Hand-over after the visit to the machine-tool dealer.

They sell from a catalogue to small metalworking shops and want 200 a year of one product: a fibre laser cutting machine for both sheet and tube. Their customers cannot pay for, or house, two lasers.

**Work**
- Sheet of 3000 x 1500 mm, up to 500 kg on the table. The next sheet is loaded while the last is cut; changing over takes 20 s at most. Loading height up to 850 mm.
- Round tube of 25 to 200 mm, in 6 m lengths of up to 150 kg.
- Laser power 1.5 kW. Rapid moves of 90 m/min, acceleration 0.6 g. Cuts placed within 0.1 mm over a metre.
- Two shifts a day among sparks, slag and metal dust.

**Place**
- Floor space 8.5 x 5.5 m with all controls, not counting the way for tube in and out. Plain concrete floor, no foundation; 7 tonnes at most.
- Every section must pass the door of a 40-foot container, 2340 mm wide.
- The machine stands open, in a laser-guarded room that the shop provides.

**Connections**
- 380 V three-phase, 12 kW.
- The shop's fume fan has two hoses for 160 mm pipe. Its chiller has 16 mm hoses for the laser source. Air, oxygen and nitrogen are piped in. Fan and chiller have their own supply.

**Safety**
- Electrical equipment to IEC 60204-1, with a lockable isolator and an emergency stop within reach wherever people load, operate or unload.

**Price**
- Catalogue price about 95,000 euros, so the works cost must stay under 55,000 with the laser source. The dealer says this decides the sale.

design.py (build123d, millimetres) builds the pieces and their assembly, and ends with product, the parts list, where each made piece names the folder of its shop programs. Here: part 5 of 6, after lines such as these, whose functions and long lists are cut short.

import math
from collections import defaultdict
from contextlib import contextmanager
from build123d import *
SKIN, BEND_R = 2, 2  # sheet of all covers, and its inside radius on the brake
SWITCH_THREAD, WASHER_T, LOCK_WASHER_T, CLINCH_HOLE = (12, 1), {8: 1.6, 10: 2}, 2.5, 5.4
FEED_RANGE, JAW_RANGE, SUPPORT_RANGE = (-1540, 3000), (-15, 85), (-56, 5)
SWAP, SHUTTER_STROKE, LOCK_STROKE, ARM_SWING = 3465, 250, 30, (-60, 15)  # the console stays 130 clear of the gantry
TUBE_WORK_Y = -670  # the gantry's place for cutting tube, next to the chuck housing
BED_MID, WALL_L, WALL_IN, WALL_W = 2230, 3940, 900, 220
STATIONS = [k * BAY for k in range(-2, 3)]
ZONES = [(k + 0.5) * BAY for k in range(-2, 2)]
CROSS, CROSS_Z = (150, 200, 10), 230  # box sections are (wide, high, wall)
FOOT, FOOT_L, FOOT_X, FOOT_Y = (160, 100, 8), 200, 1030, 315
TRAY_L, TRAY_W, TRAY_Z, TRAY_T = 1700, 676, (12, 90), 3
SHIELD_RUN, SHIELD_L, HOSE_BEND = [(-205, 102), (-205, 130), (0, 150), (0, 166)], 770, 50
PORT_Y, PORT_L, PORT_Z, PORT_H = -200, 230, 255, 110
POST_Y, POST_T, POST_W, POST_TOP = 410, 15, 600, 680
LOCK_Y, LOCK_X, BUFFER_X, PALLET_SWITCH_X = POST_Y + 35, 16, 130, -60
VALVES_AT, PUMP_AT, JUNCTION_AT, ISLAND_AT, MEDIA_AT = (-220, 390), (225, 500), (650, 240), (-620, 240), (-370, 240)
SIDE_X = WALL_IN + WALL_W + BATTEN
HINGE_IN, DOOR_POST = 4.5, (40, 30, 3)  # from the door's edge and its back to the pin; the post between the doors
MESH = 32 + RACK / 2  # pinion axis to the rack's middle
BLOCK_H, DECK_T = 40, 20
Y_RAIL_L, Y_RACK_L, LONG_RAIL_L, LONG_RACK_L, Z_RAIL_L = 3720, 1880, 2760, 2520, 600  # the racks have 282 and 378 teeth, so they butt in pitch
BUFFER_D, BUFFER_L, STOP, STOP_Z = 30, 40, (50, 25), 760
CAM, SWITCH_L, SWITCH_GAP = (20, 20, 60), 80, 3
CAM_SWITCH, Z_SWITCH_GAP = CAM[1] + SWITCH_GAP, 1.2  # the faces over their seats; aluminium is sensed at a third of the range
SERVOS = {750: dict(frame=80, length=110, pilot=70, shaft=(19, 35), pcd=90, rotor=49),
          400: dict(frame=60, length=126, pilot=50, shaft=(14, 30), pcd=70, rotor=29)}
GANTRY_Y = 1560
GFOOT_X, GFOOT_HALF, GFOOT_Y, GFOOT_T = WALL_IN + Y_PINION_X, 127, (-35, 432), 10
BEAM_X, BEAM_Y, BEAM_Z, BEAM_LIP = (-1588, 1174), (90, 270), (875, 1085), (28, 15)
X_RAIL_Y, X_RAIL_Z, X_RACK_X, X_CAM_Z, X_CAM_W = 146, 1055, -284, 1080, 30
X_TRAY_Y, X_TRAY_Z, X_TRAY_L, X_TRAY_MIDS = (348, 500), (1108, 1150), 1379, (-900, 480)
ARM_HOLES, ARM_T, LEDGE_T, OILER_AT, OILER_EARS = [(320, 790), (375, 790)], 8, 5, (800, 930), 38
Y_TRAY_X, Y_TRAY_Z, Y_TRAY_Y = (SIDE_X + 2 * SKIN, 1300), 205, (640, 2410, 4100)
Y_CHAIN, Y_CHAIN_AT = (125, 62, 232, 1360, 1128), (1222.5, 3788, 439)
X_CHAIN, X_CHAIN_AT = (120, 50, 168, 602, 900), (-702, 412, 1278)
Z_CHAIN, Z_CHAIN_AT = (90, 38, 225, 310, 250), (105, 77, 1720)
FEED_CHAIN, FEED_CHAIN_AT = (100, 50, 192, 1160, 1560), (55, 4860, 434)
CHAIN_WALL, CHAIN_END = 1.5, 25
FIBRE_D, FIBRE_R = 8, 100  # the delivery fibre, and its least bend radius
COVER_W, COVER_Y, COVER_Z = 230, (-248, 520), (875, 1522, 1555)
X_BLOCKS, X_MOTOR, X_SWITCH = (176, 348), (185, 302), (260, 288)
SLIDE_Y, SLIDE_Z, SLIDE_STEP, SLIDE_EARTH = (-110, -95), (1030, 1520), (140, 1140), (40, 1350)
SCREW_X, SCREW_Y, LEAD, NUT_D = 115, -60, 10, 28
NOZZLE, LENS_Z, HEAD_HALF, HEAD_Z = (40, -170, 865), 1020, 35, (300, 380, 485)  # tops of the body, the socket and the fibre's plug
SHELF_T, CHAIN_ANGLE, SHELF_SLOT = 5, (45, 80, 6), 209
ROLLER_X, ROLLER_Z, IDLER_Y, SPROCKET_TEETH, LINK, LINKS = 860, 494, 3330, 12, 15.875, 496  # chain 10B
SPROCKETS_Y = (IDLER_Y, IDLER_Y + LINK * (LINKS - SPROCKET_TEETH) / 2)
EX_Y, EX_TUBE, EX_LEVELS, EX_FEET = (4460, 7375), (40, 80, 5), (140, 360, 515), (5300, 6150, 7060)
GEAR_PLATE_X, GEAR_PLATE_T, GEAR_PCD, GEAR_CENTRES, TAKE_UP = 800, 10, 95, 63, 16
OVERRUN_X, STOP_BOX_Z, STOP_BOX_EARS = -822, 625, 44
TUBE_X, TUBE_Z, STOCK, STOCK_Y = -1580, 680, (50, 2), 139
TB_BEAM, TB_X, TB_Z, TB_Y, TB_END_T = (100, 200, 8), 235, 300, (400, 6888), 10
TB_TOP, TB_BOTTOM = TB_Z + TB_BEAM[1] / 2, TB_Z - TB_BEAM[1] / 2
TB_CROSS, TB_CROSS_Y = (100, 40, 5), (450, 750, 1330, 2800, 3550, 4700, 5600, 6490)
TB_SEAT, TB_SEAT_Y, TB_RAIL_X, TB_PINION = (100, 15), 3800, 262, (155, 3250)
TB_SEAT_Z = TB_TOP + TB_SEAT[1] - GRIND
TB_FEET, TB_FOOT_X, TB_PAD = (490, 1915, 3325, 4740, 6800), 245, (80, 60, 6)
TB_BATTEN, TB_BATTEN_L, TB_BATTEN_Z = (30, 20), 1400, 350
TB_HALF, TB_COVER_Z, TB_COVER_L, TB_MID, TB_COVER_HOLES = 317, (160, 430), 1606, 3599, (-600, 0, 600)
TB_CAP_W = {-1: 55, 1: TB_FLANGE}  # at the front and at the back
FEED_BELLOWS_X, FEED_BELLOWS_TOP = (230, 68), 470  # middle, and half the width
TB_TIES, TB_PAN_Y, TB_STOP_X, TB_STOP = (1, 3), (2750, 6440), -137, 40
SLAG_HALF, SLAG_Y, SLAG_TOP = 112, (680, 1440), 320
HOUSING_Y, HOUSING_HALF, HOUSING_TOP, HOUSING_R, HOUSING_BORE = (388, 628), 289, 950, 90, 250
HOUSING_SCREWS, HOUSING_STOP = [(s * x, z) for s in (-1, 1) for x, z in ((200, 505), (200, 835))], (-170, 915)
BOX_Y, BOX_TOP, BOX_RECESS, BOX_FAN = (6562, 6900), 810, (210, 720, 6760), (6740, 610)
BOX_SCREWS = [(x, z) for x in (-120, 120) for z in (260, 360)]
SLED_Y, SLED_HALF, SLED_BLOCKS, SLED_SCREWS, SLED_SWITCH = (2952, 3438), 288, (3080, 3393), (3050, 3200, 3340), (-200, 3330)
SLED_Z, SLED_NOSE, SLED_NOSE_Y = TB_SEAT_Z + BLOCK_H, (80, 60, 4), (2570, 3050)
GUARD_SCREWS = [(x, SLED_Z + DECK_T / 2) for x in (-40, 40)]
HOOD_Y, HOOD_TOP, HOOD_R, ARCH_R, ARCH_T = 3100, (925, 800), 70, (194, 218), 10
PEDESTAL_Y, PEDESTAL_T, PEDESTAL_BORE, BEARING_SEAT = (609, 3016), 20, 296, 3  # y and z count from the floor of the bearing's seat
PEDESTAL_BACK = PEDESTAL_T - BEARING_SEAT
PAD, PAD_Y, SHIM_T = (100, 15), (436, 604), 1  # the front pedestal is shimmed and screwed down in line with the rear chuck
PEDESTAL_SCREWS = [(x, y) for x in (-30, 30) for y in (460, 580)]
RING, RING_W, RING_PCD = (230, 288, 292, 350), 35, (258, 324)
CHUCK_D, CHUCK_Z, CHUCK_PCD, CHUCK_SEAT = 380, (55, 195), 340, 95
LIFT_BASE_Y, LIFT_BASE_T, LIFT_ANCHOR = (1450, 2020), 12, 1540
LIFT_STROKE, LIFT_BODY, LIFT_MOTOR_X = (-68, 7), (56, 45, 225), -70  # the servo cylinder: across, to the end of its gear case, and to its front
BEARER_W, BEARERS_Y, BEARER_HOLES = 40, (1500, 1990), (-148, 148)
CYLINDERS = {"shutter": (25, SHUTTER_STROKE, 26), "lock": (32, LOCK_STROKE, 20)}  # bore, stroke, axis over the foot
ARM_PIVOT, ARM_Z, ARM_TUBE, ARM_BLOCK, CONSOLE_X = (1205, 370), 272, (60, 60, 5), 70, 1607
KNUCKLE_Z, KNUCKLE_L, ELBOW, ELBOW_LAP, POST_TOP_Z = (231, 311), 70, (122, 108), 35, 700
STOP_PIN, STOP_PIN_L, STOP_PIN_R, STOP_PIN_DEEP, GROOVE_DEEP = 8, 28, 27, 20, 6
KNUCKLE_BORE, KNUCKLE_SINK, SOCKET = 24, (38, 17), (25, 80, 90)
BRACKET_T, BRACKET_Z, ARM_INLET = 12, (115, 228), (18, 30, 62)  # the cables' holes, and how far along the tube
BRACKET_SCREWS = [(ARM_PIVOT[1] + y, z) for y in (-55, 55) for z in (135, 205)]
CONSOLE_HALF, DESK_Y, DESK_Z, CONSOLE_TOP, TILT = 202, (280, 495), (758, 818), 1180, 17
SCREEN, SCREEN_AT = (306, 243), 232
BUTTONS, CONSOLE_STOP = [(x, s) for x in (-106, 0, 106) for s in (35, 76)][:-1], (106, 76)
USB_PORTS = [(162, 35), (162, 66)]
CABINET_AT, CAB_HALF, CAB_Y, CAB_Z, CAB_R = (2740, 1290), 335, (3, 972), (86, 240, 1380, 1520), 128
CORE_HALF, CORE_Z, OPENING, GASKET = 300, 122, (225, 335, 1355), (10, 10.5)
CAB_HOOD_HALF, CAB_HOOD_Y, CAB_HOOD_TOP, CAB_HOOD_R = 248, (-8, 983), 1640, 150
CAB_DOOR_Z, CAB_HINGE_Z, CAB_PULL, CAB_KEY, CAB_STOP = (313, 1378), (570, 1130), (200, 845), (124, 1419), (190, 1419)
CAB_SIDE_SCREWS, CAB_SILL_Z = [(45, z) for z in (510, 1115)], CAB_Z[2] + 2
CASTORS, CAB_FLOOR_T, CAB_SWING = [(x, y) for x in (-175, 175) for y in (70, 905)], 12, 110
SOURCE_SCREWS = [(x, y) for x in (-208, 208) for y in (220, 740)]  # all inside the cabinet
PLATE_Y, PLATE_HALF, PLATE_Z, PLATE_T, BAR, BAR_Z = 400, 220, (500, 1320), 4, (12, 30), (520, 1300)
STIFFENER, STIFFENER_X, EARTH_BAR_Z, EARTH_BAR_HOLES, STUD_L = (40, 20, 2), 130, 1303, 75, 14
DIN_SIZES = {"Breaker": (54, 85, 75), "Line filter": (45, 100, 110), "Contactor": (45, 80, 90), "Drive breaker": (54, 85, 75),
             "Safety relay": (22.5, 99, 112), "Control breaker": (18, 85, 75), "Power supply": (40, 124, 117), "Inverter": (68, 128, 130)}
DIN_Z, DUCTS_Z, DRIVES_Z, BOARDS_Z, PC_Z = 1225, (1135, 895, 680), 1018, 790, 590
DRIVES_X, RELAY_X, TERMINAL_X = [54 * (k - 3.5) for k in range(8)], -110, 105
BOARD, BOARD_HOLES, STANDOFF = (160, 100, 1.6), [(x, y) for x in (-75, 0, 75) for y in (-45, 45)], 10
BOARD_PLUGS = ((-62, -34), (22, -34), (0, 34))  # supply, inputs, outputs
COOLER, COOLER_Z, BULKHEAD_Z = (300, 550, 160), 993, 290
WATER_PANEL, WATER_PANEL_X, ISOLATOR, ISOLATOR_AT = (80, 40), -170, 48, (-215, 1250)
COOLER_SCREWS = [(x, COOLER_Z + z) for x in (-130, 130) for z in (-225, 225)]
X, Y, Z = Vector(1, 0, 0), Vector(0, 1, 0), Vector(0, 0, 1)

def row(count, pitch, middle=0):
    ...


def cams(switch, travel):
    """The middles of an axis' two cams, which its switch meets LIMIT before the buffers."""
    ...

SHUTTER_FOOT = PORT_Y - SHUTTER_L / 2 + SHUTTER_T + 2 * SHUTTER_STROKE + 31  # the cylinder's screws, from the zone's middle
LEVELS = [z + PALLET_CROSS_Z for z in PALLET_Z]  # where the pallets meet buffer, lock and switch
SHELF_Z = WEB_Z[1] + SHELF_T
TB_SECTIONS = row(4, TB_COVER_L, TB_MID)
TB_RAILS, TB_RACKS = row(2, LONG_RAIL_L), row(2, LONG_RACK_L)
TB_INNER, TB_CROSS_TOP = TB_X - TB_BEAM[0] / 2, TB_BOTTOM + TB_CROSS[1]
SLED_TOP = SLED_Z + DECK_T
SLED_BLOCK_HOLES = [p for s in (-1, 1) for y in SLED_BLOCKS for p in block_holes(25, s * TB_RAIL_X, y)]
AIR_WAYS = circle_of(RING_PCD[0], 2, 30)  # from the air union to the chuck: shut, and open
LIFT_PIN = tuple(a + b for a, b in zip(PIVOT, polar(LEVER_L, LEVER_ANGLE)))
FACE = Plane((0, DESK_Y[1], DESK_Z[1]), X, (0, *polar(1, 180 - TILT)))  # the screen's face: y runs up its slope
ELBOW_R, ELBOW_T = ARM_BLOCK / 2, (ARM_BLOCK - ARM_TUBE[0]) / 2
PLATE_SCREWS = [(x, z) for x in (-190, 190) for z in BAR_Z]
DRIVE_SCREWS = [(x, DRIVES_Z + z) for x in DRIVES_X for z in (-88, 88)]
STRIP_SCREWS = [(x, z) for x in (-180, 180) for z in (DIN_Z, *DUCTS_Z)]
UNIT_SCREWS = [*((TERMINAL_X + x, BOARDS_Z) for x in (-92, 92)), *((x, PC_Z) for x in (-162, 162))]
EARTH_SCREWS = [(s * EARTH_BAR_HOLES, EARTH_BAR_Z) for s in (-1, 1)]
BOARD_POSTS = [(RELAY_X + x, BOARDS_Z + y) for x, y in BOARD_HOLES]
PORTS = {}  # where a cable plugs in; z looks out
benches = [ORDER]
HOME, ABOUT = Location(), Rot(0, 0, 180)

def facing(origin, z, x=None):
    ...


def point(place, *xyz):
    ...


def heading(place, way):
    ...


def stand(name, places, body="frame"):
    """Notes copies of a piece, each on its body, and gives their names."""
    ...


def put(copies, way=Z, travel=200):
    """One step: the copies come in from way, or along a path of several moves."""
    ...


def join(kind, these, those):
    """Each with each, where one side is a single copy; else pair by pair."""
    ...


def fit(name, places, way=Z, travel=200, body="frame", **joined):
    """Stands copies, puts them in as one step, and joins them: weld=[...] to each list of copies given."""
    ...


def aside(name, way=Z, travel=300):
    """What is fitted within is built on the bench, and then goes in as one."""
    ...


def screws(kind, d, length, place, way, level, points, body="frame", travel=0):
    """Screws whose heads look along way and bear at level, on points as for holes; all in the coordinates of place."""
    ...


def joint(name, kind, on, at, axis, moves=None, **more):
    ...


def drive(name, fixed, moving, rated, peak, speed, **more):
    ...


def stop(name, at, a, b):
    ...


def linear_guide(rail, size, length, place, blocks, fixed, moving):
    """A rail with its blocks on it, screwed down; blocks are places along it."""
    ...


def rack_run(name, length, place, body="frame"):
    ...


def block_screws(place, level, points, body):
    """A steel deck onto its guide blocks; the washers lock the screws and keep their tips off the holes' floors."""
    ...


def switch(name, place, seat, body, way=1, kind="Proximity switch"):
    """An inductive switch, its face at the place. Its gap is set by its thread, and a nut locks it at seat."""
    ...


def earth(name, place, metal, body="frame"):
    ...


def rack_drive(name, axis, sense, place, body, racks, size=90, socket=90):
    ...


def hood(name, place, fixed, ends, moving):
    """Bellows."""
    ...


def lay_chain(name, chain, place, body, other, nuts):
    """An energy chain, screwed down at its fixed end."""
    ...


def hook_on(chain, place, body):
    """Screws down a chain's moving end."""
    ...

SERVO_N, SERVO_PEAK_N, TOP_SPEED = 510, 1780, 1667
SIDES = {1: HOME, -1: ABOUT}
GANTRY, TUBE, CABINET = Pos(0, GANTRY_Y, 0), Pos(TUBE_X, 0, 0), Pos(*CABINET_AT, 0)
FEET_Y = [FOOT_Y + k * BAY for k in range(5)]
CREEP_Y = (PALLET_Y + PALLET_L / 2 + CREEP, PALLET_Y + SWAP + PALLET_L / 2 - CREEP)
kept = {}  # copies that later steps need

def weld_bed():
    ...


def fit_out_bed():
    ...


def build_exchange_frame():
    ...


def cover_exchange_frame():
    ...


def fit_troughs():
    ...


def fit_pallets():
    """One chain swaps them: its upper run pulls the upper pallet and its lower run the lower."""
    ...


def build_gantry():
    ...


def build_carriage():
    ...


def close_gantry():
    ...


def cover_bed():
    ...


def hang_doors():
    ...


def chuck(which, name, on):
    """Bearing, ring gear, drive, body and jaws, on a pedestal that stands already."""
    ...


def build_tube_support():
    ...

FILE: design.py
def fit_front_pedestal():
    seat = TB_TOP + PAD[1] + SHIM_T
    top, points = seat + PAD[1], [(s * TB_X + x, y) for s in SIDES for x, y in PEDESTAL_SCREWS]
    fit("Pedestal shim", [TUBE * Pos(s * TB_X, 0, seat - SHIM_T) for s in SIDES], Z, 30)
    with aside("front pedestal"):
        plate = fit("Front pedestal", TUBE * facing((0, PEDESTAL_Y[0], TUBE_Z), -Y, X))
        feet = fit("Pedestal foot", [TUBE * Pos(s * TB_X, 0, seat) for s in SIDES], -Y, weld=[plate])
        fit("Pedestal gusset", [TUBE * Pos(s * TB_X, PEDESTAL_Y[0] - BEARING_SEAT, top) * ABOUT for s in SIDES], weld=[plate, feet])
    fit("Large washer", [TUBE * Pos(*p, top) for p in points], Z, 20)
    screws("Cap", 10, 30, TUBE, Z, top + WASHER_T[10], points)


def build_tube_unit():
    """The head cuts between the chucks, and the next feed pushes the cut length out through the front one."""
    tubes, tails = {}, []
    with aside("tube bed", -X, 500):
        cross = fit("Tube bed cross tube", [TUBE * Pos(0, y, TB_BOTTOM + TB_CROSS[1] / 2) for y in TB_CROSS_Y])
        bearers = fit("Lift bearer", [TUBE * Pos(0, y, 0) for y in BEARERS_Y])
        for s, side in SIDES.items():
            tubes[s] = fore = fit("Tube bed beam", TUBE * Pos(s * TB_X, TB_Y[0], TB_Z), X * s, weld=[cross[:5], bearers])
            aft = fit("Tube bed beam", TUBE * Pos(s * TB_X, sum(TB_Y) / 2, TB_Z), X * s, weld=[cross[5:], fore])
            seat = fit("Feed seat", TUBE * Pos(s * TB_X, TB_SEAT_Y, TB_TOP) * side, weld=[fore, aft])
            flank = s * (TB_X + TB_BEAM[0] / 2 + TB_BATTEN[0] / 2)
            fit("Tube bed batten", [TUBE * Pos(flank, y, TB_BATTEN_Z) * side for y in TB_SECTIONS], X * s, weld=[2 * fore + 2 * aft])
            fit("Foot pad", [TUBE * Pos(s * TB_FOOT_X, y, TB_BOTTOM) for y in TB_FEET], -Z, weld=[3 * fore + 2 * aft])
            tails += aft
        both = list(tubes.values())
        fit("Switch cam", [TUBE * Pos(SLED_SWITCH[0], y, TB_SEAT_Z) for y in cams(SLED_SWITCH[1], FEED_RANGE)], weld=[seat])
        fit("Tube bed end", TUBE * Pos(0, TB_Y[0] - TB_END_T, 0), -Y, weld=both)
        fit("Tube bed end", TUBE * Pos(0, TB_Y[1], 0), Y, weld=[tails])
        fit("Tube bed tie", [Pos(-FOOT_X, FEET_Y[k] + FOOT[0] / 2, 0) for k in TB_TIES], -Z, weld=[tubes[1]])
        fit("Chain pan", TUBE * Pos(0, TB_PAN_Y[0], TB_CROSS_TOP), weld=[cross[3:7]])
        stops = [y + travel + e * (BUFFER_L + TB_STOP / 2) for y, travel, e in zip((SLED_Y[0] - SKIN, SLED_Y[1]), FEED_RANGE, (-1, 1))]
        posts = fit("Feed stop", [TUBE * Pos(TB_STOP_X, y, 0) for y in stops], weld=[[cross[2], cross[-1]]])
        earth("tube bed", TUBE * facing((TB_STOP_X, stops[1] + TB_STOP / 2, TB_CROSS_TOP + 30), Y), posts[1:])
        fit("Pedestal pad", [TUBE * Pos(s * TB_X, 0, TB_TOP) for s in SIDES], weld=[tubes[1] + tubes[-1]])
        spots = [(s * TB_FOOT_X, y) for s in SIDES for y in TB_FEET]
        fit("Nut M20", [TUBE * Pos(x, y, TB_BOTTOM - TB_PAD[1] + TB_PAD[2]) for x, y in spots], Y, 70)
        fit("Nut M20", [TUBE * facing((x, y, TB_BOTTOM - TB_PAD[1]), -Z) for x, y in spots], -Z, 30)
        fit("Levelling foot", [TUBE * Pos(x, y, 0) for x, y in spots], -Z, 60)
    for k in TB_TIES:
        screws("Cap", 8, 20, Pos(-FOOT_X, 0, 0), Y, FEET_Y[k] + FOOT[0] / 2 + 12, [(x, FOOT[1] / 2) for x in (-50, 50)])
    build_tube_support()
    fit_front_pedestal()
    with aside("slag tray", Z, 250):
        tray = fit("Slag tray", TUBE, rests=[cross[1:3]])
        fit("Slag tray end", [TUBE * Pos(0, y - s * TRAY_T / 2, 0) for y, s in zip(SLAG_Y, (-1, 1))], weld=[tray])
    for s in SIDES:
        for m in TB_RAILS:
            blocks = [y - TB_SEAT_Y - m for y in SLED_BLOCKS if m < 0]
            linear_guide("Long rail", 25, LONG_RAIL_L, TUBE * Pos(s * TB_RAIL_X, TB_SEAT_Y + m, TB_SEAT_Z), blocks, "frame", "sled")
    racks = [rack_run("Long rack", LONG_RACK_L, TUBE * Pos(TB_PINION[0] + MESH, TB_SEAT_Y + m, TB_SEAT_Z)) for m in TB_RACKS]
    buffers = [fit("Buffer", TUBE * facing((TB_STOP_X, y - e * TB_STOP / 2, SLED_Z + DECK_T / 2), -Y * e), -Y * e, 30) for y, e in zip(stops, (-1, 1))]
    on = {"body": "sled"}
    with aside("sled"):
        deck = fit("Sled deck", TUBE * Pos(0, SLED_Y[0], 0), **on)
        rear = fit("Rear pedestal", TUBE * facing((0, PEDESTAL_Y[1], TUBE_Z), -Y, X), **on, weld=[deck])
        fit("Pedestal gusset", [TUBE * Pos(s * TB_RAIL_X, PEDESTAL_Y[1] + PEDESTAL_BACK, SLED_TOP) for s in SIDES], **on, weld=[deck, rear])
        fit("Sled chain stand", TUBE * Pos(FEED_CHAIN_AT[0], FEED_CHAIN_AT[1] - FEED_CHAIN[4], SLED_TOP), **on, weld=[deck])
        fit("Sled nose", TUBE, -Z, **on, weld=[deck])
        servo = rack_drive("feed", "feed", -1, TUBE * Pos(*TB_PINION, SLED_TOP), "sled", racks[0], socket=-90)
        chuck(1, "rear", "sled")
        guard = fit("Gear guard", TUBE * Pos(0, SLED_Y[0], 0), -Y, 300, **on)
        screws("Button", 6, 12, TUBE, -Y, SLED_Y[0] - SKIN, GUARD_SCREWS, **on)
    block_screws(TUBE, SLED_TOP, SLED_BLOCK_HOLES, **on)
    switch("feed switch", TUBE * Pos(*SLED_SWITCH, TB_SEAT_Z + CAM_SWITCH), BLOCK_H + DECK_T - CAM_SWITCH, **on)
    chuck(0, "front", "frame")
    joint("feed", "slide", "frame", (TUBE_X, SLED_Y[0], SLED_Z), Y, "sled", range=FEED_RANGE, after={"support": SUPPORT_RANGE[0], "y": TUBE_WORK_Y})
    drive("feed", *servo, SERVO_N, SERVO_PEAK_N, 1000)
    for at, end, buffer in zip(FEED_RANGE, guard + deck, buffers):
        stop("feed", at, end, buffer[0])
    hook_on(*lay_chain("Feed chain", FEED_CHAIN, TUBE * facing(FEED_CHAIN_AT, Z, -Y), "frame", "sled", True))

    with aside("hood", Z, 500):
        tall = fit("Hood front wrap", TUBE * Pos(0, SLED_Y[0], 0), **on)
        face = fit("Hood face", TUBE * Pos(0, SLED_Y[0] - SKIN, 0), -Y, **on, weld=[tall])
        step = fit("Hood step", TUBE * Pos(0, HOOD_Y, 0), Y, **on, weld=[tall])
        low = fit("Hood rear wrap", TUBE * Pos(0, HOOD_Y + SKIN, 0), Y, **on, weld=[step])
        fit("Hood back", TUBE * Pos(0, SLED_Y[1], 0), Y, **on, weld=[low])
        fit("Hood arch", TUBE * Pos(0, SLED_Y[0] - SKIN, 0), -Y, **on, glue=[face])  # trim and panels on foam tape
        fit("Hood panel", [TUBE * Pos(s * (SLED_HALF + 1.5 * SKIN), SLED_Y[0], 0) for s in SIDES], Z, 300, **on, glue=[low])
    for s in SIDES:
        screws("Button", 6, 12, TUBE, X * s, s * (SLED_HALF + SKIN), [(y, SLED_Z + DECK_T / 2) for y in SLED_SCREWS], **on)
    with aside("chuck housing", Z, 600):
        wrap = fit("Housing wrap", TUBE * Pos(0, HOUSING_Y[0], 0))
        fit("Housing front", TUBE * Pos(0, HOUSING_Y[0], 0), -Y, weld=[wrap])
        back = fit("Housing back", TUBE * Pos(0, HOUSING_Y[1] - SKIN, 0), Y, weld=[wrap])
        fit("Drive shield", TUBE, Y, 300, weld=[back])
    screws("Button", 6, 12, TUBE, Y, HOUSING_Y[1], HOUSING_SCREWS)
    fit("Stop button", TUBE * facing((HOUSING_STOP[0], HOUSING_Y[1], HOUSING_STOP[1]), Y, X), Y, 60, snap=[back])
    fit("Tube bed nose", TUBE, -Y, 250)
    screws("Button", 5, 8, TUBE, -Z, TB_BOTTOM - SKIN, [(x, TB_CROSS_Y[0]) for x in (-140, 140)])
    for s, side in SIDES.items():
        skin = TUBE * Pos(s * TB_HALF, TB_MID, 0) * side
        fit("Tube bed cover", [skin * Pos(0, e * TB_COVER_L / 2, 0) for e in (-1, 1)], [X * s * 45, Z * 500])
        for e in (-1, 1):
            tip = skin * Pos(-TB_CAP_W[s * e] / 2, e * (2 * TB_COVER_L - 0.5), 0) * SIDES[-e]
            with aside(f"tube bed cover {s:+}{e:+}", [X * s * 60, Z * 500]):
                cover = fit("Tube bed cover", skin * Pos(0, e * 1.5 * TB_COVER_L, 0))
                band = fit("Cover tip wrap" if s * e < 0 else "Cover tail wrap", tip, heading(tip, -Y), weld=[cover])
                fit("Cover tip cheek", [tip * Pos(f * (TB_CAP_W[s * e] - SKIN) / 2, 0, 0) for f in (-1, 1)], heading(tip, -Y), weld=[band])
        fit("Tube bed middle panel", [skin * Pos(SKIN / 2, e * TB_COVER_L / 2, 0) for e in (-1, 1)], Z, 300)
        fit("Tube bed end panel", [skin * Pos(SKIN / 2, 0, 0) * turn * Pos(0, -1.5 * TB_COVER_L, 0) for turn in SIDES.values()], Z, 300)
        screws("Button", 6, 10, skin, X, SKIN, [(m - TB_MID + y, TB_BATTEN_Z) for m in TB_SECTIONS for y in TB_COVER_HOLES])
    with aside("end box", Z, 700):
        box = TUBE * Pos(0, BOX_Y[0], 0)
        front = fit("End box front", box)
        liner = fit("Recess wrap", box, Y, weld=[front])
        fit("Recess back", TUBE * Pos(0, BOX_RECESS[2], 0), Y, weld=[liner])
        wrap = fit("End box wrap", box, Y, 400, weld=[front])
        wall = fit("End box back", TUBE * Pos(0, BOX_Y[1] - SKIN, 0), Y, weld=[wrap])
        fit("Filter fan", TUBE * facing((-TB_HALF, *BOX_FAN), -X, Y), -X, 80, snap=[wrap])
    screws("Button", 6, 12, TUBE, Y, BOX_Y[1], BOX_SCREWS)
    for s in SIDES:
        hood("Front feed bellows", TUBE * Pos(s * FEED_BELLOWS_X[0], HOUSING_Y[1], 0), "frame", back + deck, "sled")
        hood("Rear feed bellows", TUBE * Pos(s * FEED_BELLOWS_X[0], SLED_Y[1], 0), "frame", wall + deck, "sled")
    fit("Tube stock", TUBE * facing((0, PEDESTAL_Y[1], TUBE_Z), -Y, X), -Y, 2700, "rear chuck")


def build_console():
    pivot, post, on = Pos(*ARM_PIVOT, 0), Pos(CONSOLE_X, ARM_PIVOT[1], 0), {"body": "console"}
    with aside("arm bracket", X):
        plate = fit("Arm bracket", Pos(SIDE_X + SKIN, ARM_PIVOT[1], 0))
        boss = fit("Arm boss", pivot, X, weld=[plate])
        pin = fit("Stop pin", pivot * Pos(STOP_PIN_R, 0, BRACKET_Z[1] - STOP_PIN_DEEP), Z, 30, press=[boss])
    screws("Cap", 10, 35, HOME, X, SIDE_X + SKIN + BRACKET_T, BRACKET_SCREWS)
    washer = fit("Friction washer", pivot * Pos(0, 0, BRACKET_Z[1]), Z, 30)
    desk = Pos(CONSOLE_X, 0, 0)
    with aside("console", [Z * 15, X * 200]):
        knuckle = fit("Arm knuckle", pivot, **on)
        tube = fit("Arm tube", pivot * Pos(KNUCKLE_L, 0, ARM_Z), X, **on, weld=[knuckle])
        elbow = post * Pos(0, 0, ARM_Z)
        straps = fit("Elbow heel", elbow, -Z, **on, weld=[tube]) + fit("Elbow throat", elbow, **on, weld=[tube])
        upright = fit("Arm post", post, **on, weld=[straps])
        for s in SIDES:
            fit("Elbow cheek", elbow * Pos(0, s * (ELBOW_R - ELBOW_T / 2), 0), Y * s, **on, weld=[straps, tube, upright])
        socket = fit("Console socket", post * Pos(0, 0, POST_TOP_Z), **on, weld=[upright])
        back = fit("Console back", desk, **on, weld=[socket])
        fit("Console floor", desk, -Y, 300, **on, weld=[back])
        face = fit("Console face", desk, -Y, **on, weld=[back])
        for s in SIDES:
            fit("Console side", desk * Pos(s * (CONSOLE_HALF - SKIN / 2), 0, 0), X * s, **on, weld=[back, face])
        fit("Arm grommet", [pivot * facing((KNUCKLE_L + x, 0, ARM_Z - ARM_TUBE[1] / 2), -Z) for x in ARM_INLET[1:]], -Z, 20, **on)
        panel = desk * FACE.location
        fittings = {"Screen": [(0, SCREEN_AT)], "Push button": BUTTONS, "Console stop": [CONSOLE_STOP], "USB socket": USB_PORTS}
        for name, spots in fittings.items():
            fit(name, [panel * Pos(*p) for p in spots], FACE.z_dir, 50, **on, snap=[face])
    fit("Arm screw", pivot * Pos(0, 0, KNUCKLE_Z[1] - KNUCKLE_SINK[1]), Z, 100)
    fit("Keyboard", desk * Pos(-38, 400, DESK_Z[1]), Z, 50, **on, rests=[face])
    fit("Mouse", desk * Pos(160, 405, DESK_Z[1]), Z, 50, **on, rests=[face])
    joint("console", "hinge", "frame", (*ARM_PIVOT, KNUCKLE_Z[0]), Z, range=ARM_SWING, holds_by=washer + knuckle)
    for at in ARM_SWING:
        stop("console", at, knuckle[0], pin[0])


DIN_ROW = ("Breaker", "Line filter", "Contactor", "Contactor", "Drive breaker", "Safety relay", "Control breaker", "Power supply", "Inverter")
DIN_PITCHES = [DIN_SIZES[name][0] + 3 for name in DIN_ROW]
DIN_UNITS = [(name, sum(DIN_PITCHES[:k]) + (DIN_PITCHES[k] - sum(DIN_PITCHES)) / 2) for k, name in enumerate(DIN_ROW)]

def build_cabinet():
    here, floor_z, door = CABINET, CAB_Z[0] + SKIN, {"body": "cabinet door"}
    with aside("cabinet", -Y, 500):
        kept["cabinet"] = tub = fit("Cabinet tub", here)
        fit("Cabinet floor", here * Pos(0, 0, floor_z), weld=[tub])
        ends = fit("Cabinet tub end", [here * Pos(0, y, 0) for y in (CAB_Y[0] + SKIN, CAB_Y[1] - 2 * SKIN)], weld=[tub])
        flanks = [here * Pos(s * CORE_HALF, sum(CAB_Y) / 2, 0) * side for s, side in SIDES.items()]
        sides = fit("Cabinet side", flanks, weld=[tub])
        for flank, side in zip(flanks, sides):
            skin, points = CAB_HALF - CORE_HALF, [(y - (CAB_Y[1] - CAB_Y[0]) / 2, z) for y, z in CAB_SIDE_SCREWS]
            fit("Clinch nut", [flank * facing((skin - SKIN, *p), -X) for p in points], heading(flank, -X), 20, press=[[side]])
            screws("Button", 4, 6, flank, X, skin, points)
        bars = [fit("Cabinet bar", here * Pos(0, PLATE_Y + PLATE_T, z), Z, 900, weld=[sides]) for z in BAR_Z]
        earth("cabinet", here * facing((PLATE_HALF + 40, PLATE_Y + PLATE_T, BAR_Z[1]), -Y), bars[1])
        core = fit("Cabinet core", here, Z, 1400, weld=[ends, sides])
        rims = fit("Shoulder rim", flanks, weld=[core, sides])
        fit("Shoulder plate", flanks, weld=[rims, sides])
        cheeks = fit("Cabinet hood cheek", [here * Pos(s * (CAB_HOOD_HALF - SKIN / 2), 0, 0) for s in SIDES], weld=[core])
        sills = fit("Hood sill", [here * Pos(0, (y + hood - s * SKIN) / 2, 0) for y, hood, s in zip(CAB_Y, CAB_HOOD_Y, (-1, 1))], Z, 300, weld=[core])
        cowl = fit("Cabinet hood", here, Z, 300, weld=[cheeks, sills])
        hinges = [here * Pos(3 - CAB_HOOD_HALF, CAB_Y[0] - HINGE_IN, z) for z in CAB_HINGE_Z]
        fit("Cabinet hinge pin", hinges, -Y, 30, weld=[core])
        fit("Castor", [here * Pos(x, y, 0) for x, y in CASTORS], -Z, 20)
        fit("Cooler", here * facing((0, CAB_Y[1], COOLER_Z), Y, X), Y)
        screws("Button", 6, 12, here, -Y, CAB_Y[1] - SKIN, COOLER_SCREWS)
        for name, (x, z) in (("Bulkhead", (0, BULKHEAD_Z)), ("Water bulkhead", (WATER_PANEL_X, BULKHEAD_Z)), ("Isolator", ISOLATOR_AT)):
            fit(name, here * facing((x, CAB_Y[1], z), Y, X), Y, 90, snap=[core])
        fit("Laser source", here * Pos(0, 480, floor_z + CAB_FLOOR_T), [Z * 250, -Y * 900])
        screws("Cap", 6, 10, here, Z, floor_z + CAB_FLOOR_T + 4, SOURCE_SCREWS, travel=300)
        panel = here * facing((0, PLATE_Y, 0), -Y, X)
        with aside("switch panel", -Y, 500):
            fit("Mounting plate", here * Pos(0, PLATE_Y, 0))
            rail = fit("DIN rail", panel * Pos(0, DIN_Z), -Y)
            fit("Wiring duct", [panel * Pos(0, z) for z in DUCTS_Z], -Y)
            screws("Button", 4, 6, panel, Z, 1, STRIP_SCREWS[::4])
            screws("Button", 4, 6, panel, Z, 2, [p for p in STRIP_SCREWS if p[1] != DIN_Z])
            for name, x in DIN_UNITS:
                fit(name, panel * Pos(x, DIN_Z), -Y, 50, snap=[rail])
            fit("Servo drive", [panel * Pos(x, DRIVES_Z) for x in DRIVES_X], -Y)
            fit("Terminal board", panel * Pos(TERMINAL_X, BOARDS_Z), -Y)
            fit("Industrial PC", panel * Pos(0, PC_Z), -Y)
            screws("Button", 4, 8, panel, Z, 3, DRIVE_SCREWS + UNIT_SCREWS)
            fit("Earth bar", panel * Pos(0, EARTH_BAR_Z), -Y)
            screws("Button", 4, 8, panel, Z, 4, EARTH_SCREWS)
            fit("Board standoff", [panel * Pos(*p) for p in BOARD_POSTS], -Y, 10)
            fit("Relay board", panel * Pos(RELAY_X, BOARDS_Z, STANDOFF), -Y)
            screws("Button", 3, 6, panel, Z, STANDOFF + BOARD[2], BOARD_POSTS)
        screws("Button", 6, 12, panel, Z, 0, PLATE_SCREWS)
        for name, spot in (("Key switch", CAB_KEY), ("Stop button", CAB_STOP)):
            fit(name, here * facing((spot[0], CAB_HOOD_Y[0], spot[1]), -Y, X), -Y, 60, snap=[cowl])
        with aside("cabinet door", [Z * 25, -X * 300]):
            leaf = fit("Cabinet door", here, **door)
            fit("Door stiffener", [here * Pos(x, CAB_HOOD_Y[0] + SKIN, 0) for x in (-STIFFENER_X, STIFFENER_X)], Y, **door, weld=[leaf])
            earth("cabinet door", here * facing((-190, CAB_HOOD_Y[0] + SKIN, EARTH_BAR_Z), Y), leaf, **door)
            fit("Cabinet hinge socket", hinges, Y, 30, **door, weld=[leaf])
            gasket = fit("Door gasket", here, Y, 60, **door, glue=[leaf])
            keyhole = here * facing((CAB_PULL[0], CAB_HOOD_Y[0], CAB_PULL[1]), -Y, X)
            lock, cam = stand("Cabinet lock", keyhole, **door), stand("Lock cam", keyhole, "cabinet lock")
            put(lock + cam, -Y, 30)
            join("snap", lock, leaf)
        benches[-1][-1]["turn"] = {"at": list(hinges[0].position), "axis": list(-Z), "angle": CAB_SWING}  # it is hung while open
    joint("cabinet door", "hinge", "frame", hinges[0].position, -Z, range=[0, CAB_SWING], lifts_off=True)
    stop("cabinet door", 0, gasket[0], core[0])
    joint("cabinet lock", "hinge", "cabinet door", keyhole.position, Y, range=[0, 90], holds_by=lock + cam)
    for at in (0, 90):
        stop("cabinet lock", at, cam[0], lock[0])


def lay_out():
    weld_bed()
    fit_out_bed()
    cover_bed()
    hang_doors()
    build_exchange_frame()
    fit_pallets()
    cover_exchange_frame()
    fit_troughs()
    build_tube_unit()
    build_gantry()
    build_carriage()
    close_gantry()
    build_console()
    build_cabinet()


# ---------------------------------------------------------------- cables and hoses

LEAD_BLACK, LEAD_GREY, MOTOR_LEAD, FIBRE, AIR, WATER = "black rubber", "#c8c8ca plastic", "#303234 plastic", "#d8b820 plastic", "#3060a8 plastic", "#d8e0e4 plastic"
EARTH, OIL = "#8cb430 plastic", "#c8a860 plastic"
BOX_UNDER, BOX_MID, UNDER_BEAMS, UNDER_TUBE_BED = JUNCTION_AT[1] - 70, BED_MID + STATIONS[4] + CROSS[0] / 2 + 40, 115, TB_BOTTOM - 12


def cable(d, finish, *way):
    """Runs straight from corner to corner, bent at five diameters or at a corner's fourth number. A name changes the body that carries it."""
    body, spots = "frame", []
    for item in way:
        if isinstance(item, str):
            body = item
        else:
            spots.append((body, Vector(*tuple(item)[:3]), (*item, 5 * d)[3]))
    legs = [b[1] - a[1] for a, b in zip(spots, spots[1:])]
    wants = [0, *(s[2] * math.tan(math.radians(a.get_angle(b)) / 2) for s, a, b in zip(spots[1:], legs, legs[1:])), 0]
    shares = [min(1, 0.999 * leg.length / (a + b + 1e-9)) for leg, a, b in zip(legs, wants, wants[1:])]
    through = [(*spots[0][:2], legs[0])]
    for k in range(1, len(legs)):
        body, corner, _ = spots[k]
        reach = wants[k] * min(shares[k - 1], shares[k])
        through += [(body, corner - legs[k - 1].normalized() * reach, legs[k - 1]), (body, corner + legs[k].normalized() * reach, legs[k])]
    through.append((*spots[-1][:2], legs[-1]))
    apart = [now for before, now in zip([None] + through, through) if not before or (now[1] - before[1]).length > 1]
    return {"d": d, "finish": finish, "through": [[body, [round(v, 1) for v in at], [round(v, 3) for v in way.normalized()]] for body, at, way in apart]}


def plug(name, room=50):
    """The last two corners into a servo's socket or a switch's tail."""
    return [point(PORTS[name], 0, 0, room), PORTS[name].position]


def laid(place, *points):
    return [(*point(place, *p[:3]), *p[3:]) for p in points]


def s_bend(start, end, way):
    """The four corners of the gentlest S between two points that are both passed along way."""
    start, end = Vector(start), Vector(end)
    long, aside = (end - start).dot(way), (end - start).cross(way).length
    radius = (long ** 2 + aside ** 2) / (4 * aside)
    return [tuple(start), (*start + way * (radius * aside / long), radius), (*end - way * (radius * aside / long), radius), tuple(end)]


def round_gantry_chain(k):
    """k is the lane, the thick ones even."""
    x, y, z = Y_CHAIN_AT[0] + (k - 7.5) * 7, *Y_CHAIN_AT[1:]
    r = Y_CHAIN[2] - Y_CHAIN[1] / 2 + (14 if k % 2 else -14)
    return [(x, y + r, z - r, r), (x, y + r, z + r, r)]


def to_gantry(k, source=None):
    """From the junction box, or from a source of its own, under the right trough, round the gantry's chain and up behind the right foot."""
    u, lower, loop, fixed = (k - 7.5) * 7, 15 * (k % 2 == 0), round_gantry_chain(k), Y_CHAIN_AT[1] - Y_CHAIN[3]
    (x, _, low, _), (_, _, high, _), end = *loop, Y_CHAIN_AT[1] - Y_CHAIN[4]
    under, dip, turn = (Y_CHAIN_AT[0] - 12 + 0.8 * u, Y_TRAY_Z - 13 - lower), Y_TRAY_Z - 33 - lower, fixed - 105 - 2 * lower
    source = source or [(770 - lower, BOX_MID + 0.65 * u, z) for z in (BOX_UNDER, 80 - lower)]
    _, y, z = source[-1]
    return [*source, (under[0], y, z), (under[0], 4090, z), (under[0], 3940, under[1]), (under[0], fixed + 160, under[1]), (x, fixed, dip), (x, turn, dip), (x, turn, low),
            *loop, "gantry", (x, end - 60, high), (riser(k)[0], end - 260, high), (*riser(k), high)]


def riser(k):
    return GFOOT_X + GFOOT_HALF + 38 + 14 * (k % 3), GANTRY_Y + X_CHAIN_AT[1] + 14 * (k // 3)


def round_beam_chain(lane):
    """lane counts from the front."""
    (x, y, z), r = X_CHAIN_AT, X_CHAIN[2] - X_CHAIN[1] / 2 + (10 if lane % 2 else -10)
    return [(x - r, y + (lane - 4.5) * 11, z + s * r, r) for s in (-1, 1)]


def through_beam_chain(k, lane, source=None):
    """On along the beam's trough and round its chain."""
    loop = round_beam_chain(lane)
    _, y, z, _ = loop[0]
    return [*to_gantry(k, source), (*riser(k), z), *laid(GANTRY, (BEAM_X[1] - 150, y, z), *loop), "carriage"]


def to_carriage(k, lane, source=None):
    """On, up out of the chain's end into the cover."""
    (_, y, z, _), rise = round_beam_chain(lane)[1], X_CHAIN_AT[0] + X_CHAIN[4] - 32 + 12 * (lane % 3)
    return [*through_beam_chain(k, lane, source), *laid(GANTRY, (rise, y, z, 36), (rise, y, cover_level(lane), 36))]


def cover_level(lane):
    return SHELF_Z + 87 + 13 * (lane // 3)


def to_head(k, lane, place, source=None):
    """On through the cover and over the head's chain; place counts from the fibre, which lies at the chain's left."""
    (x, y, z), r = Z_CHAIN_AT, Z_CHAIN[2] - Z_CHAIN[1] / 2
    x, way, inlet = x + 16 * place - 37, to_carriage(k, lane, source), z - Z_CHAIN[3] + 14
    return [*way, *laid(GANTRY, (way[-1][0], y + 70 + 12 * place, cover_level(lane)), (x, y + 70 + 12 * place, inlet), (x, y + r, inlet, 28), (x, y + r, z + r, r), (x, y - r, z + r, r)),
            "slide", *laid(GANTRY, (x, y - r, z - Z_CHAIN[4] - 25))]


def fibre():
    """From the source to the head in one length, and nowhere tighter than FIBRE_R. It has the outer lane of each chain: radius 215, 162 and 219."""
    easy = lambda *points: [(*p, FIBRE_R) for p in points]
    wall = CHAIN_WALL + FIBRE_D / 2 + 0.5
    source = s_bend(point(CABINET, -70, 780, 205), point(CABINET, -70, CAB_Y[1] - 20, BULKHEAD_Z), Y)
    outlet, low, beside, turn = point(CABINET, -70, CAB_Y[1] + 25, BULKHEAD_Z), FIBRE_D / 2, SIDE_X + 11, FEET_Y[2] - 5 - FIBRE_R
    floor = [*s_bend(outlet, (outlet.X, outlet.Y + 400, low), Y)[:3], *easy((outlet.X - 250, BOX_MID + 300, low), (beside + 300, BOX_MID + 300, low), (beside, BOX_MID + 300, 150))]
    y_loop = round_gantry_chain(15)
    (x, _, under, _), (_, _, over, _) = y_loop
    dive = s_bend((beside, turn + 300, 150), (beside, turn + FIBRE_R, 60), -Y)[1:3]
    trough = [*dive, *easy((beside, turn, 60), (x, turn, under))]
    r, (x0, y0, z0), lane = X_CHAIN[2] - wall, X_CHAIN_AT, round_beam_chain(9)[0][1]
    beam = [*easy((x, GANTRY_Y + lane, over), (x, GANTRY_Y + lane, z0 - r)), *laid(GANTRY, (x0 - r, lane, z0 - r, r), (x0 - r, lane, z0 + r, r))]
    edge, inlet, loop = COVER_W - SKIN - wall, Z_CHAIN_AT[0] - Z_CHAIN[0] / 2 + wall, Z_CHAIN[2] - wall
    (_, y1, z1), dip = Z_CHAIN_AT, z0 + r - FIBRE_R - 114
    carriage = [*easy((edge, lane, z0 + r)), (edge, lane, dip, 113), (inlet, y1 + loop, dip, 113), (inlet, y1 + loop, z1 + loop, loop), (inlet, y1 - loop, z1 + loop, loop)]
    head = s_bend((inlet, y1 - loop, z1 - Z_CHAIN[4]), (*NOZZLE[:2], NOZZLE[2] + HEAD_Z[2]), -Z)[1:]
    return [cable(FIBRE_D, FIBRE, *source),
            cable(FIBRE_D, FIBRE, *floor, *trough, *y_loop, "gantry", *beam, "carriage", *laid(GANTRY, *carriage), "slide", *laid(GANTRY, *head))]


def gantry_cables():
    behind, floor = GANTRY_Y + X_TRAY_Y[1] - 15, X_TRAY_Z[0] + 10
    down = lambda name, k: [(*riser(k), plug(name)[0].Z), *plug(name)]
    across = lambda k, x, z: [*to_gantry(k), (*riser(k), z), (BEAM_X[1] - 100, behind, z), (x, behind, z)]
    water = lambda k: leftward(k, 0, 45 - 10 * k, MEDIA_AT)[:2]
    head, (body, socket, _), (_, first, height, _) = GANTRY * Pos(*NOZZLE), HEAD_Z, round_beam_chain(0)[1]
    tail, drop = X_CAM_Z + SWITCH_GAP + SWITCH_L + 30, X_CHAIN_AT[0] + X_CHAIN[4] + 16
    gas, oil = from_lock_post(2, VALVES_AT[0] + 30, 40, VALVES_AT[1] + 12), from_lock_post(5, PUMP_AT[0] + 30, 90, PUMP_AT[1] + 20)
    return [
        cable(12, MOTOR_LEAD, *to_gantry(12), *down("right y", 12)),
        cable(5, LEAD_BLACK, *to_gantry(9), *down("right switch", 9)),
        cable(12, MOTOR_LEAD, *across(10, -GFOOT_X, floor + 8), (-GFOOT_X, behind, plug("left y")[0].Z), plug("left y")[1]),
        cable(5, LEAD_BLACK, *across(11, -GFOOT_X - 22, floor - 3), (-GFOOT_X - 22, behind, 900), *plug("left switch", 30)),
        cable(12, MOTOR_LEAD, *to_carriage(0, 4), *laid(GANTRY, (X_MOTOR[0], SHELF_SLOT, cover_level(4))), *plug("x", X_MOTOR[1] - SHELF_SLOT - 48)),
        cable(5, LEAD_BLACK, *through_beam_chain(1, 0), *laid(GANTRY, (drop, first, height, 15), (drop, first, tail)), *plug("x switch", 30)),
        cable(12, MOTOR_LEAD, *to_carriage(2, 8), *laid(GANTRY, (200, SCREW_Y, cover_level(8))), plug("z")[1]),
        cable(5, LEAD_BLACK, *to_carriage(3, 2), *laid(GANTRY, (176, 100, cover_level(2))), *plug("z switch", 60)),
        cable(5, LEAD_BLACK, *to_carriage(5, 7), *laid(GANTRY, (170, 110, cover_level(7)), (80, 60, cover_level(7))), *plug("z limit", 50)),
        cable(4, OIL, *to_gantry(13, oil), (*riser(13), OILER_AT[1]), (OILER_AT[0], riser(13)[1], OILER_AT[1]), point(GANTRY, OILER_AT[0], BEAM_Y[1] + 25, OILER_AT[1])),
        cable(4, EARTH, "slide", *laid(head, (-20, 36, body), (-20, 36, SLIDE_EARTH[1] - NOZZLE[2])), point(GANTRY, SLIDE_EARTH[0], SLIDE_Y[0] - 2.75, SLIDE_EARTH[1])),
        cable(8, LEAD_BLACK, *to_head(4, 3, 1), *laid(head, (24, 36, body + 70), (24, 36, body))),
        cable(8, WATER, *to_head(6, 1, 2, water(0)), *laid(head, (48, 0, socket + 100), (48, 0, socket + 40), (12, 0, socket + 40))),
        cable(8, WATER, *to_head(7, 5, 3, water(1)), *laid(head, (64, 0, socket + 100), (64, 0, body + 22), (26, 0, body + 22))),
        cable(8, AIR, *to_head(8, 6, 4, gas), *laid(head, (80, 0, socket + 100), (80, 0, 95), (HEAD_HALF, 0, 95))),
        *fibre(),
    ]


def forward(k, x, y, box=JUNCTION_AT):
    """Between cross beams and trays, in the lane at x."""
    socket = (box[0] - 20 + 11 * (k // 2), BOX_MID + 20 * (k % 2) - 10)
    return [(*socket, BOX_UNDER), (*socket, UNDER_BEAMS), (x, BOX_MID - 190, UNDER_BEAMS), (x, y, UNDER_BEAMS)]


def front(k, x, z, box=JUNCTION_AT):
    """On, up behind the doors, and across to x."""
    lane, y = 832 - 9 * k, 284 - 9 * k
    return [*forward(k + 4 * (box is not MEDIA_AT), lane, y, box), (lane, y, z), (x, y, z)]


def from_lock_post(k, x, proud, z):
    """From a unit on the lock post back to the bed's end, past the junction box."""
    way = front(k, x, z)[2:]
    return [(x, POST_Y - proud, z), *way[::-1], (way[0][0], BOX_MID + 9 * k, UNDER_BEAMS - 15)]


def bed_cables():
    """To the shutters, to what sits on the lock post, to the exchange frame and to the console."""
    leads = []
    for k, zone in enumerate(ZONES):
        x, y = WALL_IN - CYLINDERS["shutter"][2], BED_MID + zone + SHUTTER_FOOT + 20
        leads.append(cable(6, AIR, *forward(k, x - 27 + 9 * k, y + HOSE_BEND, ISLAND_AT), (x, y + HOSE_BEND, PORT_Z), (x, y, PORT_Z)))
        y, lane = 2 * BED_MID - y, 9 * k - x
        leads.append(cable(6, AIR, *leftward(k, lane, UNDER_BEAMS, ISLAND_AT), (lane, y - HOSE_BEND, UNDER_BEAMS), (-x, y - HOSE_BEND, PORT_Z), (-x, y, PORT_Z)))
    (x, z), pump, tail = VALVES_AT, PUMP_AT, SWITCH_L - POST_T - BUFFER_L + 5
    ends = {0: (8, AIR, MEDIA_AT, x - 30, 40, z - 12), 1: (8, AIR, MEDIA_AT, x, 40, z),  # oxygen, nitrogen
            3: (6, LEAD_BLACK, JUNCTION_AT, x, 35, z + 45), 12: (5, LEAD_BLACK, JUNCTION_AT, x + 32, 35, z + 55),  # their valves, and the set pressure
            4: (6, LEAD_BLACK, JUNCTION_AT, pump[0], 90, pump[1]), **{6 + k: (5, LEAD_BLACK, JUNCTION_AT, PALLET_SWITCH_X, tail, level) for k, level in enumerate(LEVELS)}}
    leads += [cable(d, finish, *front(k, x, z, box), (x, POST_Y - proud, z)) for k, (d, finish, box, x, proud, z) in ends.items()]
    port = LOCK_X + LOCK_STROKE + 14
    for k, z in enumerate(LEVELS):  # air to each lock, and the lead of its reed switches
        for lane, d, finish, box, x, s in ((8, 6, AIR, ISLAND_AT, POST_W / 2 + 30, -1), (10, 4, LEAD_BLACK, JUNCTION_AT, POST_W / 2 + 45, 1)):
            leads.append(cable(d, finish, *front(lane + k, x, z + 55 * s, box), (x, LOCK_Y, z + 55 * s), (port, LOCK_Y, z + 55 * s), (port, LOCK_Y, z + 19 * s)))
    island = ISLAND_AT[0] + 120
    leads.append(cable(8, LEAD_BLACK, *leftward(13, island, 80), (island, BOX_MID - 8, BOX_UNDER)))
    leads.append(cable(10, AIR, *leftward(3, island - 40, 95, MEDIA_AT), (island - 40, BOX_MID + 24, BOX_UNDER)))  # shop air to the valves
    leads.append(cable(6, EARTH, (JUNCTION_AT[0] - 150, *tuple(plug("bed")[0])[1:]), *plug("bed")))
    drive_x, drive_z = GEAR_PLATE_X - 85, ROLLER_Z - 190
    rearward = lambda x, y, z=60: [(x, BOX_MID + 30, BOX_UNDER), (x, BOX_MID + 30, z), (x, y, z)]
    leads.append(cable(14, MOTOR_LEAD, *rearward(610, EX_FEET[2] - 90), (drive_x, EX_FEET[2] - 90, drive_z), (drive_x, SPROCKETS_Y[1] - 55, drive_z)))
    leads.append(cable(5, LEAD_BLACK, *rearward(590, CREEP_Y[1]), *plug("exchange creep", 90)))
    leads.append(cable(5, LEAD_BLACK, *forward(17, 680, CREEP_Y[0]), (680, CREEP_Y[0], 215), *plug("bed creep", 90)))
    behind = EX_Y[1] + 20
    leads.append(cable(6, LEAD_BLACK, *rearward(570, behind), (OVERRUN_X, behind, 60), (OVERRUN_X, behind, STOP_BOX_Z - 35)))
    desk, y = Pos(CONSOLE_X, 0, 0) * FACE.location, ARM_PIVOT[1]

    def to_console(k, lane, inlet, s):
        x, off = ARM_PIVOT[0] + KNUCKLE_L + inlet, 10 * s
        return [*forward(k, lane, y - 12 * s), (820, y - 12 * s, 70), (SIDE_X + 40, y - 12 * s, 70), "console", (x, y, 170), (x, y, ARM_Z + 5 + off, 27),
                (CONSOLE_X - off, y, ARM_Z + 5 + off, 27), (CONSOLE_X - off, y, ARM_Z + 160), (CONSOLE_X - off / 2, y, POST_TOP_Z - 60), (CONSOLE_X - off / 2, y, DESK_Z[0] + 32, 30)]

    leads.append(cable(9, LEAD_GREY, *to_console(18, 704, ARM_INLET[1], 1), *laid(desk, (53, -20, -25), (53, SCREEN_AT - SCREEN[1] / 2 + 7, -25))))
    leads.append(cable(8, LEAD_BLACK, *to_console(19, 715, ARM_INLET[2], -1), *laid(desk, (CONSOLE_STOP[0] + 25, -25, -75), (*CONSOLE_STOP, -75), (*CONSOLE_STOP, -40))))
    for (x, s), back in (*((p, 40) for p in BUTTONS), *((p, 22) for p in USB_PORTS)):
        x2 = min(x, 130) + (s > 50) * 10
        leads.append(cable(4, LEAD_BLACK, "console", *laid(desk, (x, s, -back), (x, s, -66), (x2, 150, -66), (x2, 150, -40))))
    return leads


def leftward(k, x, z, box=JUNCTION_AT):
    socket = (box[0] - (45 if box is MEDIA_AT else 130) + 16 * (k // 4), BOX_MID + 16 * (k % 4) - 24)
    return [(*socket, BOX_UNDER), (*socket, z), (x, socket[1], z)]


def tube_cables():
    def along(k, x, way, box=JUNCTION_AT):
        out = leftward(k, TUBE_X + x, 20 + 16 * (k // 4), box)
        return [*out, (TUBE_X + x, BOX_MID + 300 * way, UNDER_TUBE_BED)]

    def to_sled(k, u, box=JUNCTION_AT):
        (x, y, z), r = FEED_CHAIN_AT, FEED_CHAIN[2] - FEED_CHAIN[1] / 2
        x, turn = x + u, y - FEED_CHAIN[3] - 62
        return [*along(k, x, -1, box), *laid(TUBE, (x, turn, UNDER_TUBE_BED), (x, turn, z - r), (x, y + r, z - r, r), (x, y + r, z + r, r)), "sled"]

    level, ring = FEED_CHAIN_AT[2] + FEED_CHAIN[2] - FEED_CHAIN[1] / 2, [y - RING_W / 2 + 1 for y in PEDESTAL_Y]
    x, under, back = FEED_CHAIN_AT[0], UNDER_TUBE_BED, SLED_Y[1]
    sheltered, aisle, lift = SLAG_Y[0] - 25, PEDESTAL_Y[0] - 49, LIFT_ANCHOR + 30 + LIFT_BODY[1] + SERVOS[400]["length"] - 15
    return [
        cable(12, MOTOR_LEAD, *to_sled(4, 30), *laid(TUBE, (x + 30, back - 300, level)), *plug("feed", 64)),
        cable(12, MOTOR_LEAD, *to_sled(5, -10), *laid(TUBE, (x - 10, plug("rear chuck")[0].Y, level)), *plug("rear chuck", 70)),
        cable(5, LEAD_BLACK, *to_sled(6, -30), *laid(TUBE, (x - 30, back - 165, level), (-80, back - 165, level)), *plug("feed switch", 60)),
        cable(8, AIR, *to_sled(7, 10, ISLAND_AT), *laid(TUBE, (x + 10, HOOD_Y - 35, level), (0, HOOD_Y - 35, HOOD_TOP[0] - 20), (0, ring[1], HOOD_TOP[0] - 20), (0, ring[1], TUBE_Z + RING[3] / 2))),
        cable(12, MOTOR_LEAD, *along(8, 0, -1), *laid(TUBE, (0, sheltered, under), (0, sheltered, plug("front chuck")[0].Z)), *plug("front chuck")),
        cable(8, AIR, *along(9, -105, -1, ISLAND_AT), *laid(TUBE, (-105, ring[0], under), (-105, ring[0], TUBE_Z - 140))),
        cable(10, MOTOR_LEAD, *along(10, -172, -1), *laid(TUBE, (-172, lift, under), (-172, lift, LIFT_PIN[1])),
              "support cylinder", *laid(TUBE, (LIFT_MOTOR_X - SERVOS[400]["frame"] / 2, lift, LIFT_PIN[1]))),
        cable(6, LEAD_BLACK, *along(14, -125, -1), *laid(TUBE, (-125, aisle, under), (-125, aisle, 440), (-215, aisle, 560), (-215, aisle, 850),
                                                       (HOUSING_STOP[0], aisle, HOUSING_STOP[1], 20), (HOUSING_STOP[0], HOUSING_Y[1] - 40, HOUSING_STOP[1]))),
        cable(6, EARTH, *along(12, TB_STOP_X, 1), (TUBE_X + TB_STOP_X, plug("tube bed")[0].Y, under), *plug("tube bed")),
        *(cable(6, AIR, body, *laid(TUBE * facing((0, y, TUBE_Z), -Y, X), (*p, RING_W), (*p, CHUCK_Z[0] + 10)))
          for body, y in zip(("front chuck", "rear chuck"), PEDESTAL_Y) for p in AIR_WAYS),
        cable(5, LEAD_BLACK, *along(11, -150, 1), *laid(TUBE, (-150, TB_Y[1] - 40, under), (-150, TB_Y[1] - 40, BOX_FAN[1]), (27 - TB_HALF, TB_Y[1] - 40, BOX_FAN[1]), (27 - TB_HALF, BOX_FAN[0] + 62.5, BOX_FAN[1]))),
    ]


def cabinet_cables():
    unit = lambda k, side, dx=0: (DIN_UNITS[k][1] + dx, PLATE_Y - 40, DIN_Z + side * DIN_SIZES[DIN_UNITS[k][0]][1] / 2)
    lifted = lambda p, z: (*p[:2], z)
    over = lambda a, b, z=DIN_Z + 90: [a, lifted(a, z), lifted(b, z), b]
    inside, front, flank = CAB_Y[1] - 20, PLATE_Y - 205, PLATE_HALF + 25

    def out(k, side, y, z):
        """Down beside the plate and back to the cable entry."""
        x, low, lane = side * (8 + 12 * (k // 2)), BULKHEAD_Z + 14 * (k % 2) - 7, side * (flank + 12 * (k // 2))
        return [(lane, y, z), (lane, y, low), (lane, PLATE_Y + 150, low), (x, inside - 150, low), (x, inside, low)]

    def down(start, k, end):
        """From a unit's top, round the plate's left side, to something lower."""
        z, x = DIN_Z + 105 + 8 * k, -flank - 50 + 9 * k
        return [start, lifted(start, z), (x, front - 8 * k, z), (x, front - 8 * k, end[2]), (end[0], front - 8 * k, end[2]), end]

    board = lambda x, z: (TERMINAL_X + x, PLATE_Y - 35, BOARDS_Z + z)
    supply, inputs, outputs = ((RELAY_X + x, PLATE_Y - STANDOFF - BOARD[2] - 14, BOARDS_Z + z) for x, z in BOARD_PLUGS)
    main, line_filter, first, second, branch, safety, control, power, inverter = range(len(DIN_ROW))
    breaker, cooler, source = unit(main, 1, -18), unit(control, 1, 4), CAB_Z[0] + SKIN + CAB_FLOOR_T + 70
    (x, z), rear, level = ISOLATOR_AT, CAB_Y[1] - 70, DIN_Z - 56
    mains = [unit(control, -1), lifted(unit(control, -1), level), *((DIN_UNITS[k][1], PLATE_Y - y, level) for k, y in ((control, 100), (power, 100), (power, 83)))]
    ways = [(14, [(-8, inside, BULKHEAD_Z - 7), (-8, rear - 90, BULKHEAD_Z - 7), (x, rear - 90, 500), (x, rear - 90, z - 10), (x, rear, z - 10)]),  # three phases and neutral
            (14, [(x, rear, z + 10), (x, rear - 90, z + 10), (x, rear - 200, DIN_Z + 140), lifted(breaker, DIN_Z + 140), breaker]),
            (8, over(unit(main, 1, 12), unit(line_filter, 1, 10))), (8, over(unit(line_filter, 1, -4), unit(first, 1, 14), DIN_Z + 102)),
            (8, over(unit(first, 1, -12), unit(second, 1, 12), DIN_Z + 75)), (8, over(unit(second, 1, -12), unit(branch, 1, -10))),
            (8, over(unit(branch, 1, 15), unit(inverter, 1, -20), DIN_Z + 130)), (6, over(unit(line_filter, 1, -16), unit(control, 1, -4), DIN_Z + 115)),
            (4, mains), (4, over(unit(safety, 1, 7), unit(power, 1, -14), DIN_Z + 80)),
            *((4, over(unit(safety, -1, 4 * k - 2), unit(second - k, -1, 8), DIN_Z - 64)) for k in (0, 1)),
            (10, [unit(inverter, 1, 15), lifted(unit(inverter, 1, 15), DIN_Z + 100), *out(9, 1, PLATE_Y - 40, DIN_Z + 100)]),  # to the pallets' motor
            (6, [cooler, lifted(cooler, DIN_Z + 165), (0, PLATE_Y + 200, DIN_Z + 165), (0, PLATE_Y + 200, COOLER_Z), (0, CAB_Y[1], COOLER_Z)]),
            (10, down(unit(second, 1), 0, (-100, 180, source))[:3] + [(-flank - 50, 120, source + 200), (-100, 110, source), (-100, 180, source)]),
            *((5, down(unit(power, 1, 7 * k), k + 1, end)) for k, end in enumerate(((-100, PLATE_Y - 150, PC_Z), supply, board(-70, -42)))),
            (5, [board(-60, 42), (TERMINAL_X - 60, front + 90, BOARDS_Z + 42), (inputs[0], front + 90, inputs[2]), inputs]),
            (9, [board(0, 0), (TERMINAL_X, front, BOARDS_Z), (TERMINAL_X + 10, front, PC_Z), (TERMINAL_X + 10, PLATE_Y - 150, PC_Z)]),
            (6, [board(20, -42), (TERMINAL_X + 20, front + 20, BOARDS_Z - 42), (TERMINAL_X + 20, 110, source + 300), (100, 110, source), (100, 180, source)]),
            (10, [board(60, -42), (TERMINAL_X + 60, PLATE_Y - 110, BOARDS_Z - 42), *out(8, 1, PLATE_Y - 110, BOARDS_Z - 42)]),  # switches, head, set pressure and console
            (8, [outputs, (outputs[0], PLATE_Y - 100, outputs[2]), *out(2, -1, PLATE_Y - 100, outputs[2])]),  # valves, pump and fan
            (6, [unit(safety, 1, 3), lifted(unit(safety, 1, 3), DIN_Z + 150), *out(0, -1, PLATE_Y - 40, DIN_Z + 150)])]  # the machine's three stop buttons
    for k, (x, z) in enumerate((CAB_KEY, CAB_STOP)):
        end = unit(safety, 1, -6 + 5 * k)
        ways.append((5, [(x, CAB_HOOD_Y[0] + 40, z), (x, 200, z), lifted(end, z), end]))
    for k, x in enumerate(DRIVES_X):
        y, feed = PLATE_Y - 20 - 9 * (k // 2), unit(branch, -1)
        z, top, slant = DUCTS_Z[1] + 10 * (k % 2) - 5, DRIVES_Z + 80, 12 * (abs(x) < 40)
        ways += [(6, [(0, y, feed[2]), (0, y, DUCTS_Z[0] + slant, 20), (x, y, DUCTS_Z[0] - slant, 20), (x, y, top)]),
                 (8, [(x, y, DRIVES_Z - 80), (x, y, z, 24), *out(k, 1, y, z)]),
                 (5, [(x + 10, PLATE_Y - 177, DRIVES_Z - 45), (x + 10, front, DRIVES_Z - 45), (TERMINAL_X - 40 + 16 * k, front, BOARDS_Z + 42), board(-40 + 16 * k, 42)])]
    leads = [cable(d, LEAD_BLACK, *laid(CABINET, *way)) for d, way in ways]
    for x in row(2, 36, WATER_PANEL_X):  # 16 bore: 15 l/min at 1.2 m/s
        leads.append(cable(22, WATER, *laid(CABINET, *s_bend((x + 10, 780, source), (x, inside, BULKHEAD_Z), Y))))
    bar = lambda k: [(20 * k - 50, PLATE_Y - 4, EARTH_BAR_Z), (20 * k - 50, PLATE_Y - 22 - 6 * (k % 2), EARTH_BAR_Z + 6 * (k // 2))]
    leads += [cable(5, EARTH, *laid(CABINET, *bar(k), *out(4 + 2 * k, -1, *bar(k)[1][1:]))) for k in (0, 1)]  # from the mains, and on to the machine
    leads.append(cable(5, EARTH, *laid(CABINET, bar(2)[0], (bar(2)[0][0], PLATE_Y - 50, EARTH_BAR_Z)), *plug("cabinet", 40)))
    slack = laid(CABINET, (-150, 260, EARTH_BAR_Z), (-190, 170, EARTH_BAR_Z - 130, 40))
    leads.append(cable(5, EARTH, *laid(CABINET, *bar(3), (-150, *bar(3)[1][1:])), *slack, "cabinet door", *plug("cabinet door", 60)))
    for s in (-1, 0, 1):  # three conduits of 34 bore: two for the motors' cables, which fill them by half, and one for signals
        outlet, far, x, z = point(CABINET, 10 + 46 * s, CAB_Y[1] + 25, BULKHEAD_Z), BOX_MID + 190 + 42 * s, JUNCTION_AT[0] + 50 - 44 * s, JUNCTION_AT[1] + 35
        leads.append(cable(40, LEAD_GREY, outlet, outlet + Y * 150, (outlet.X, outlet.Y + 260, 20), (outlet.X - 200, far, 20), (x, far, 20, 120), (x, max(far, BOX_MID + 175), z, 120), (x, BOX_MID + 40, z)))
    return leads


# ---------------------------------------------------------------- what each piece is

STEEL, SHEET, ALUMINIUM = "mild steel S235", "steel DC01", "aluminium 6061-T6"
BLACK, WHITE, GREY, DARK, ORANGE = "#232426 paint", "#f2f2f2 paint", "#9c9c9e paint", "#515254 paint", "#c8561e paint"
LIGHT, ZINC, BLACKENED, ANODISED = "#d6d6d8 paint", "zinc steel", "blackened steel", "anodised aluminium"
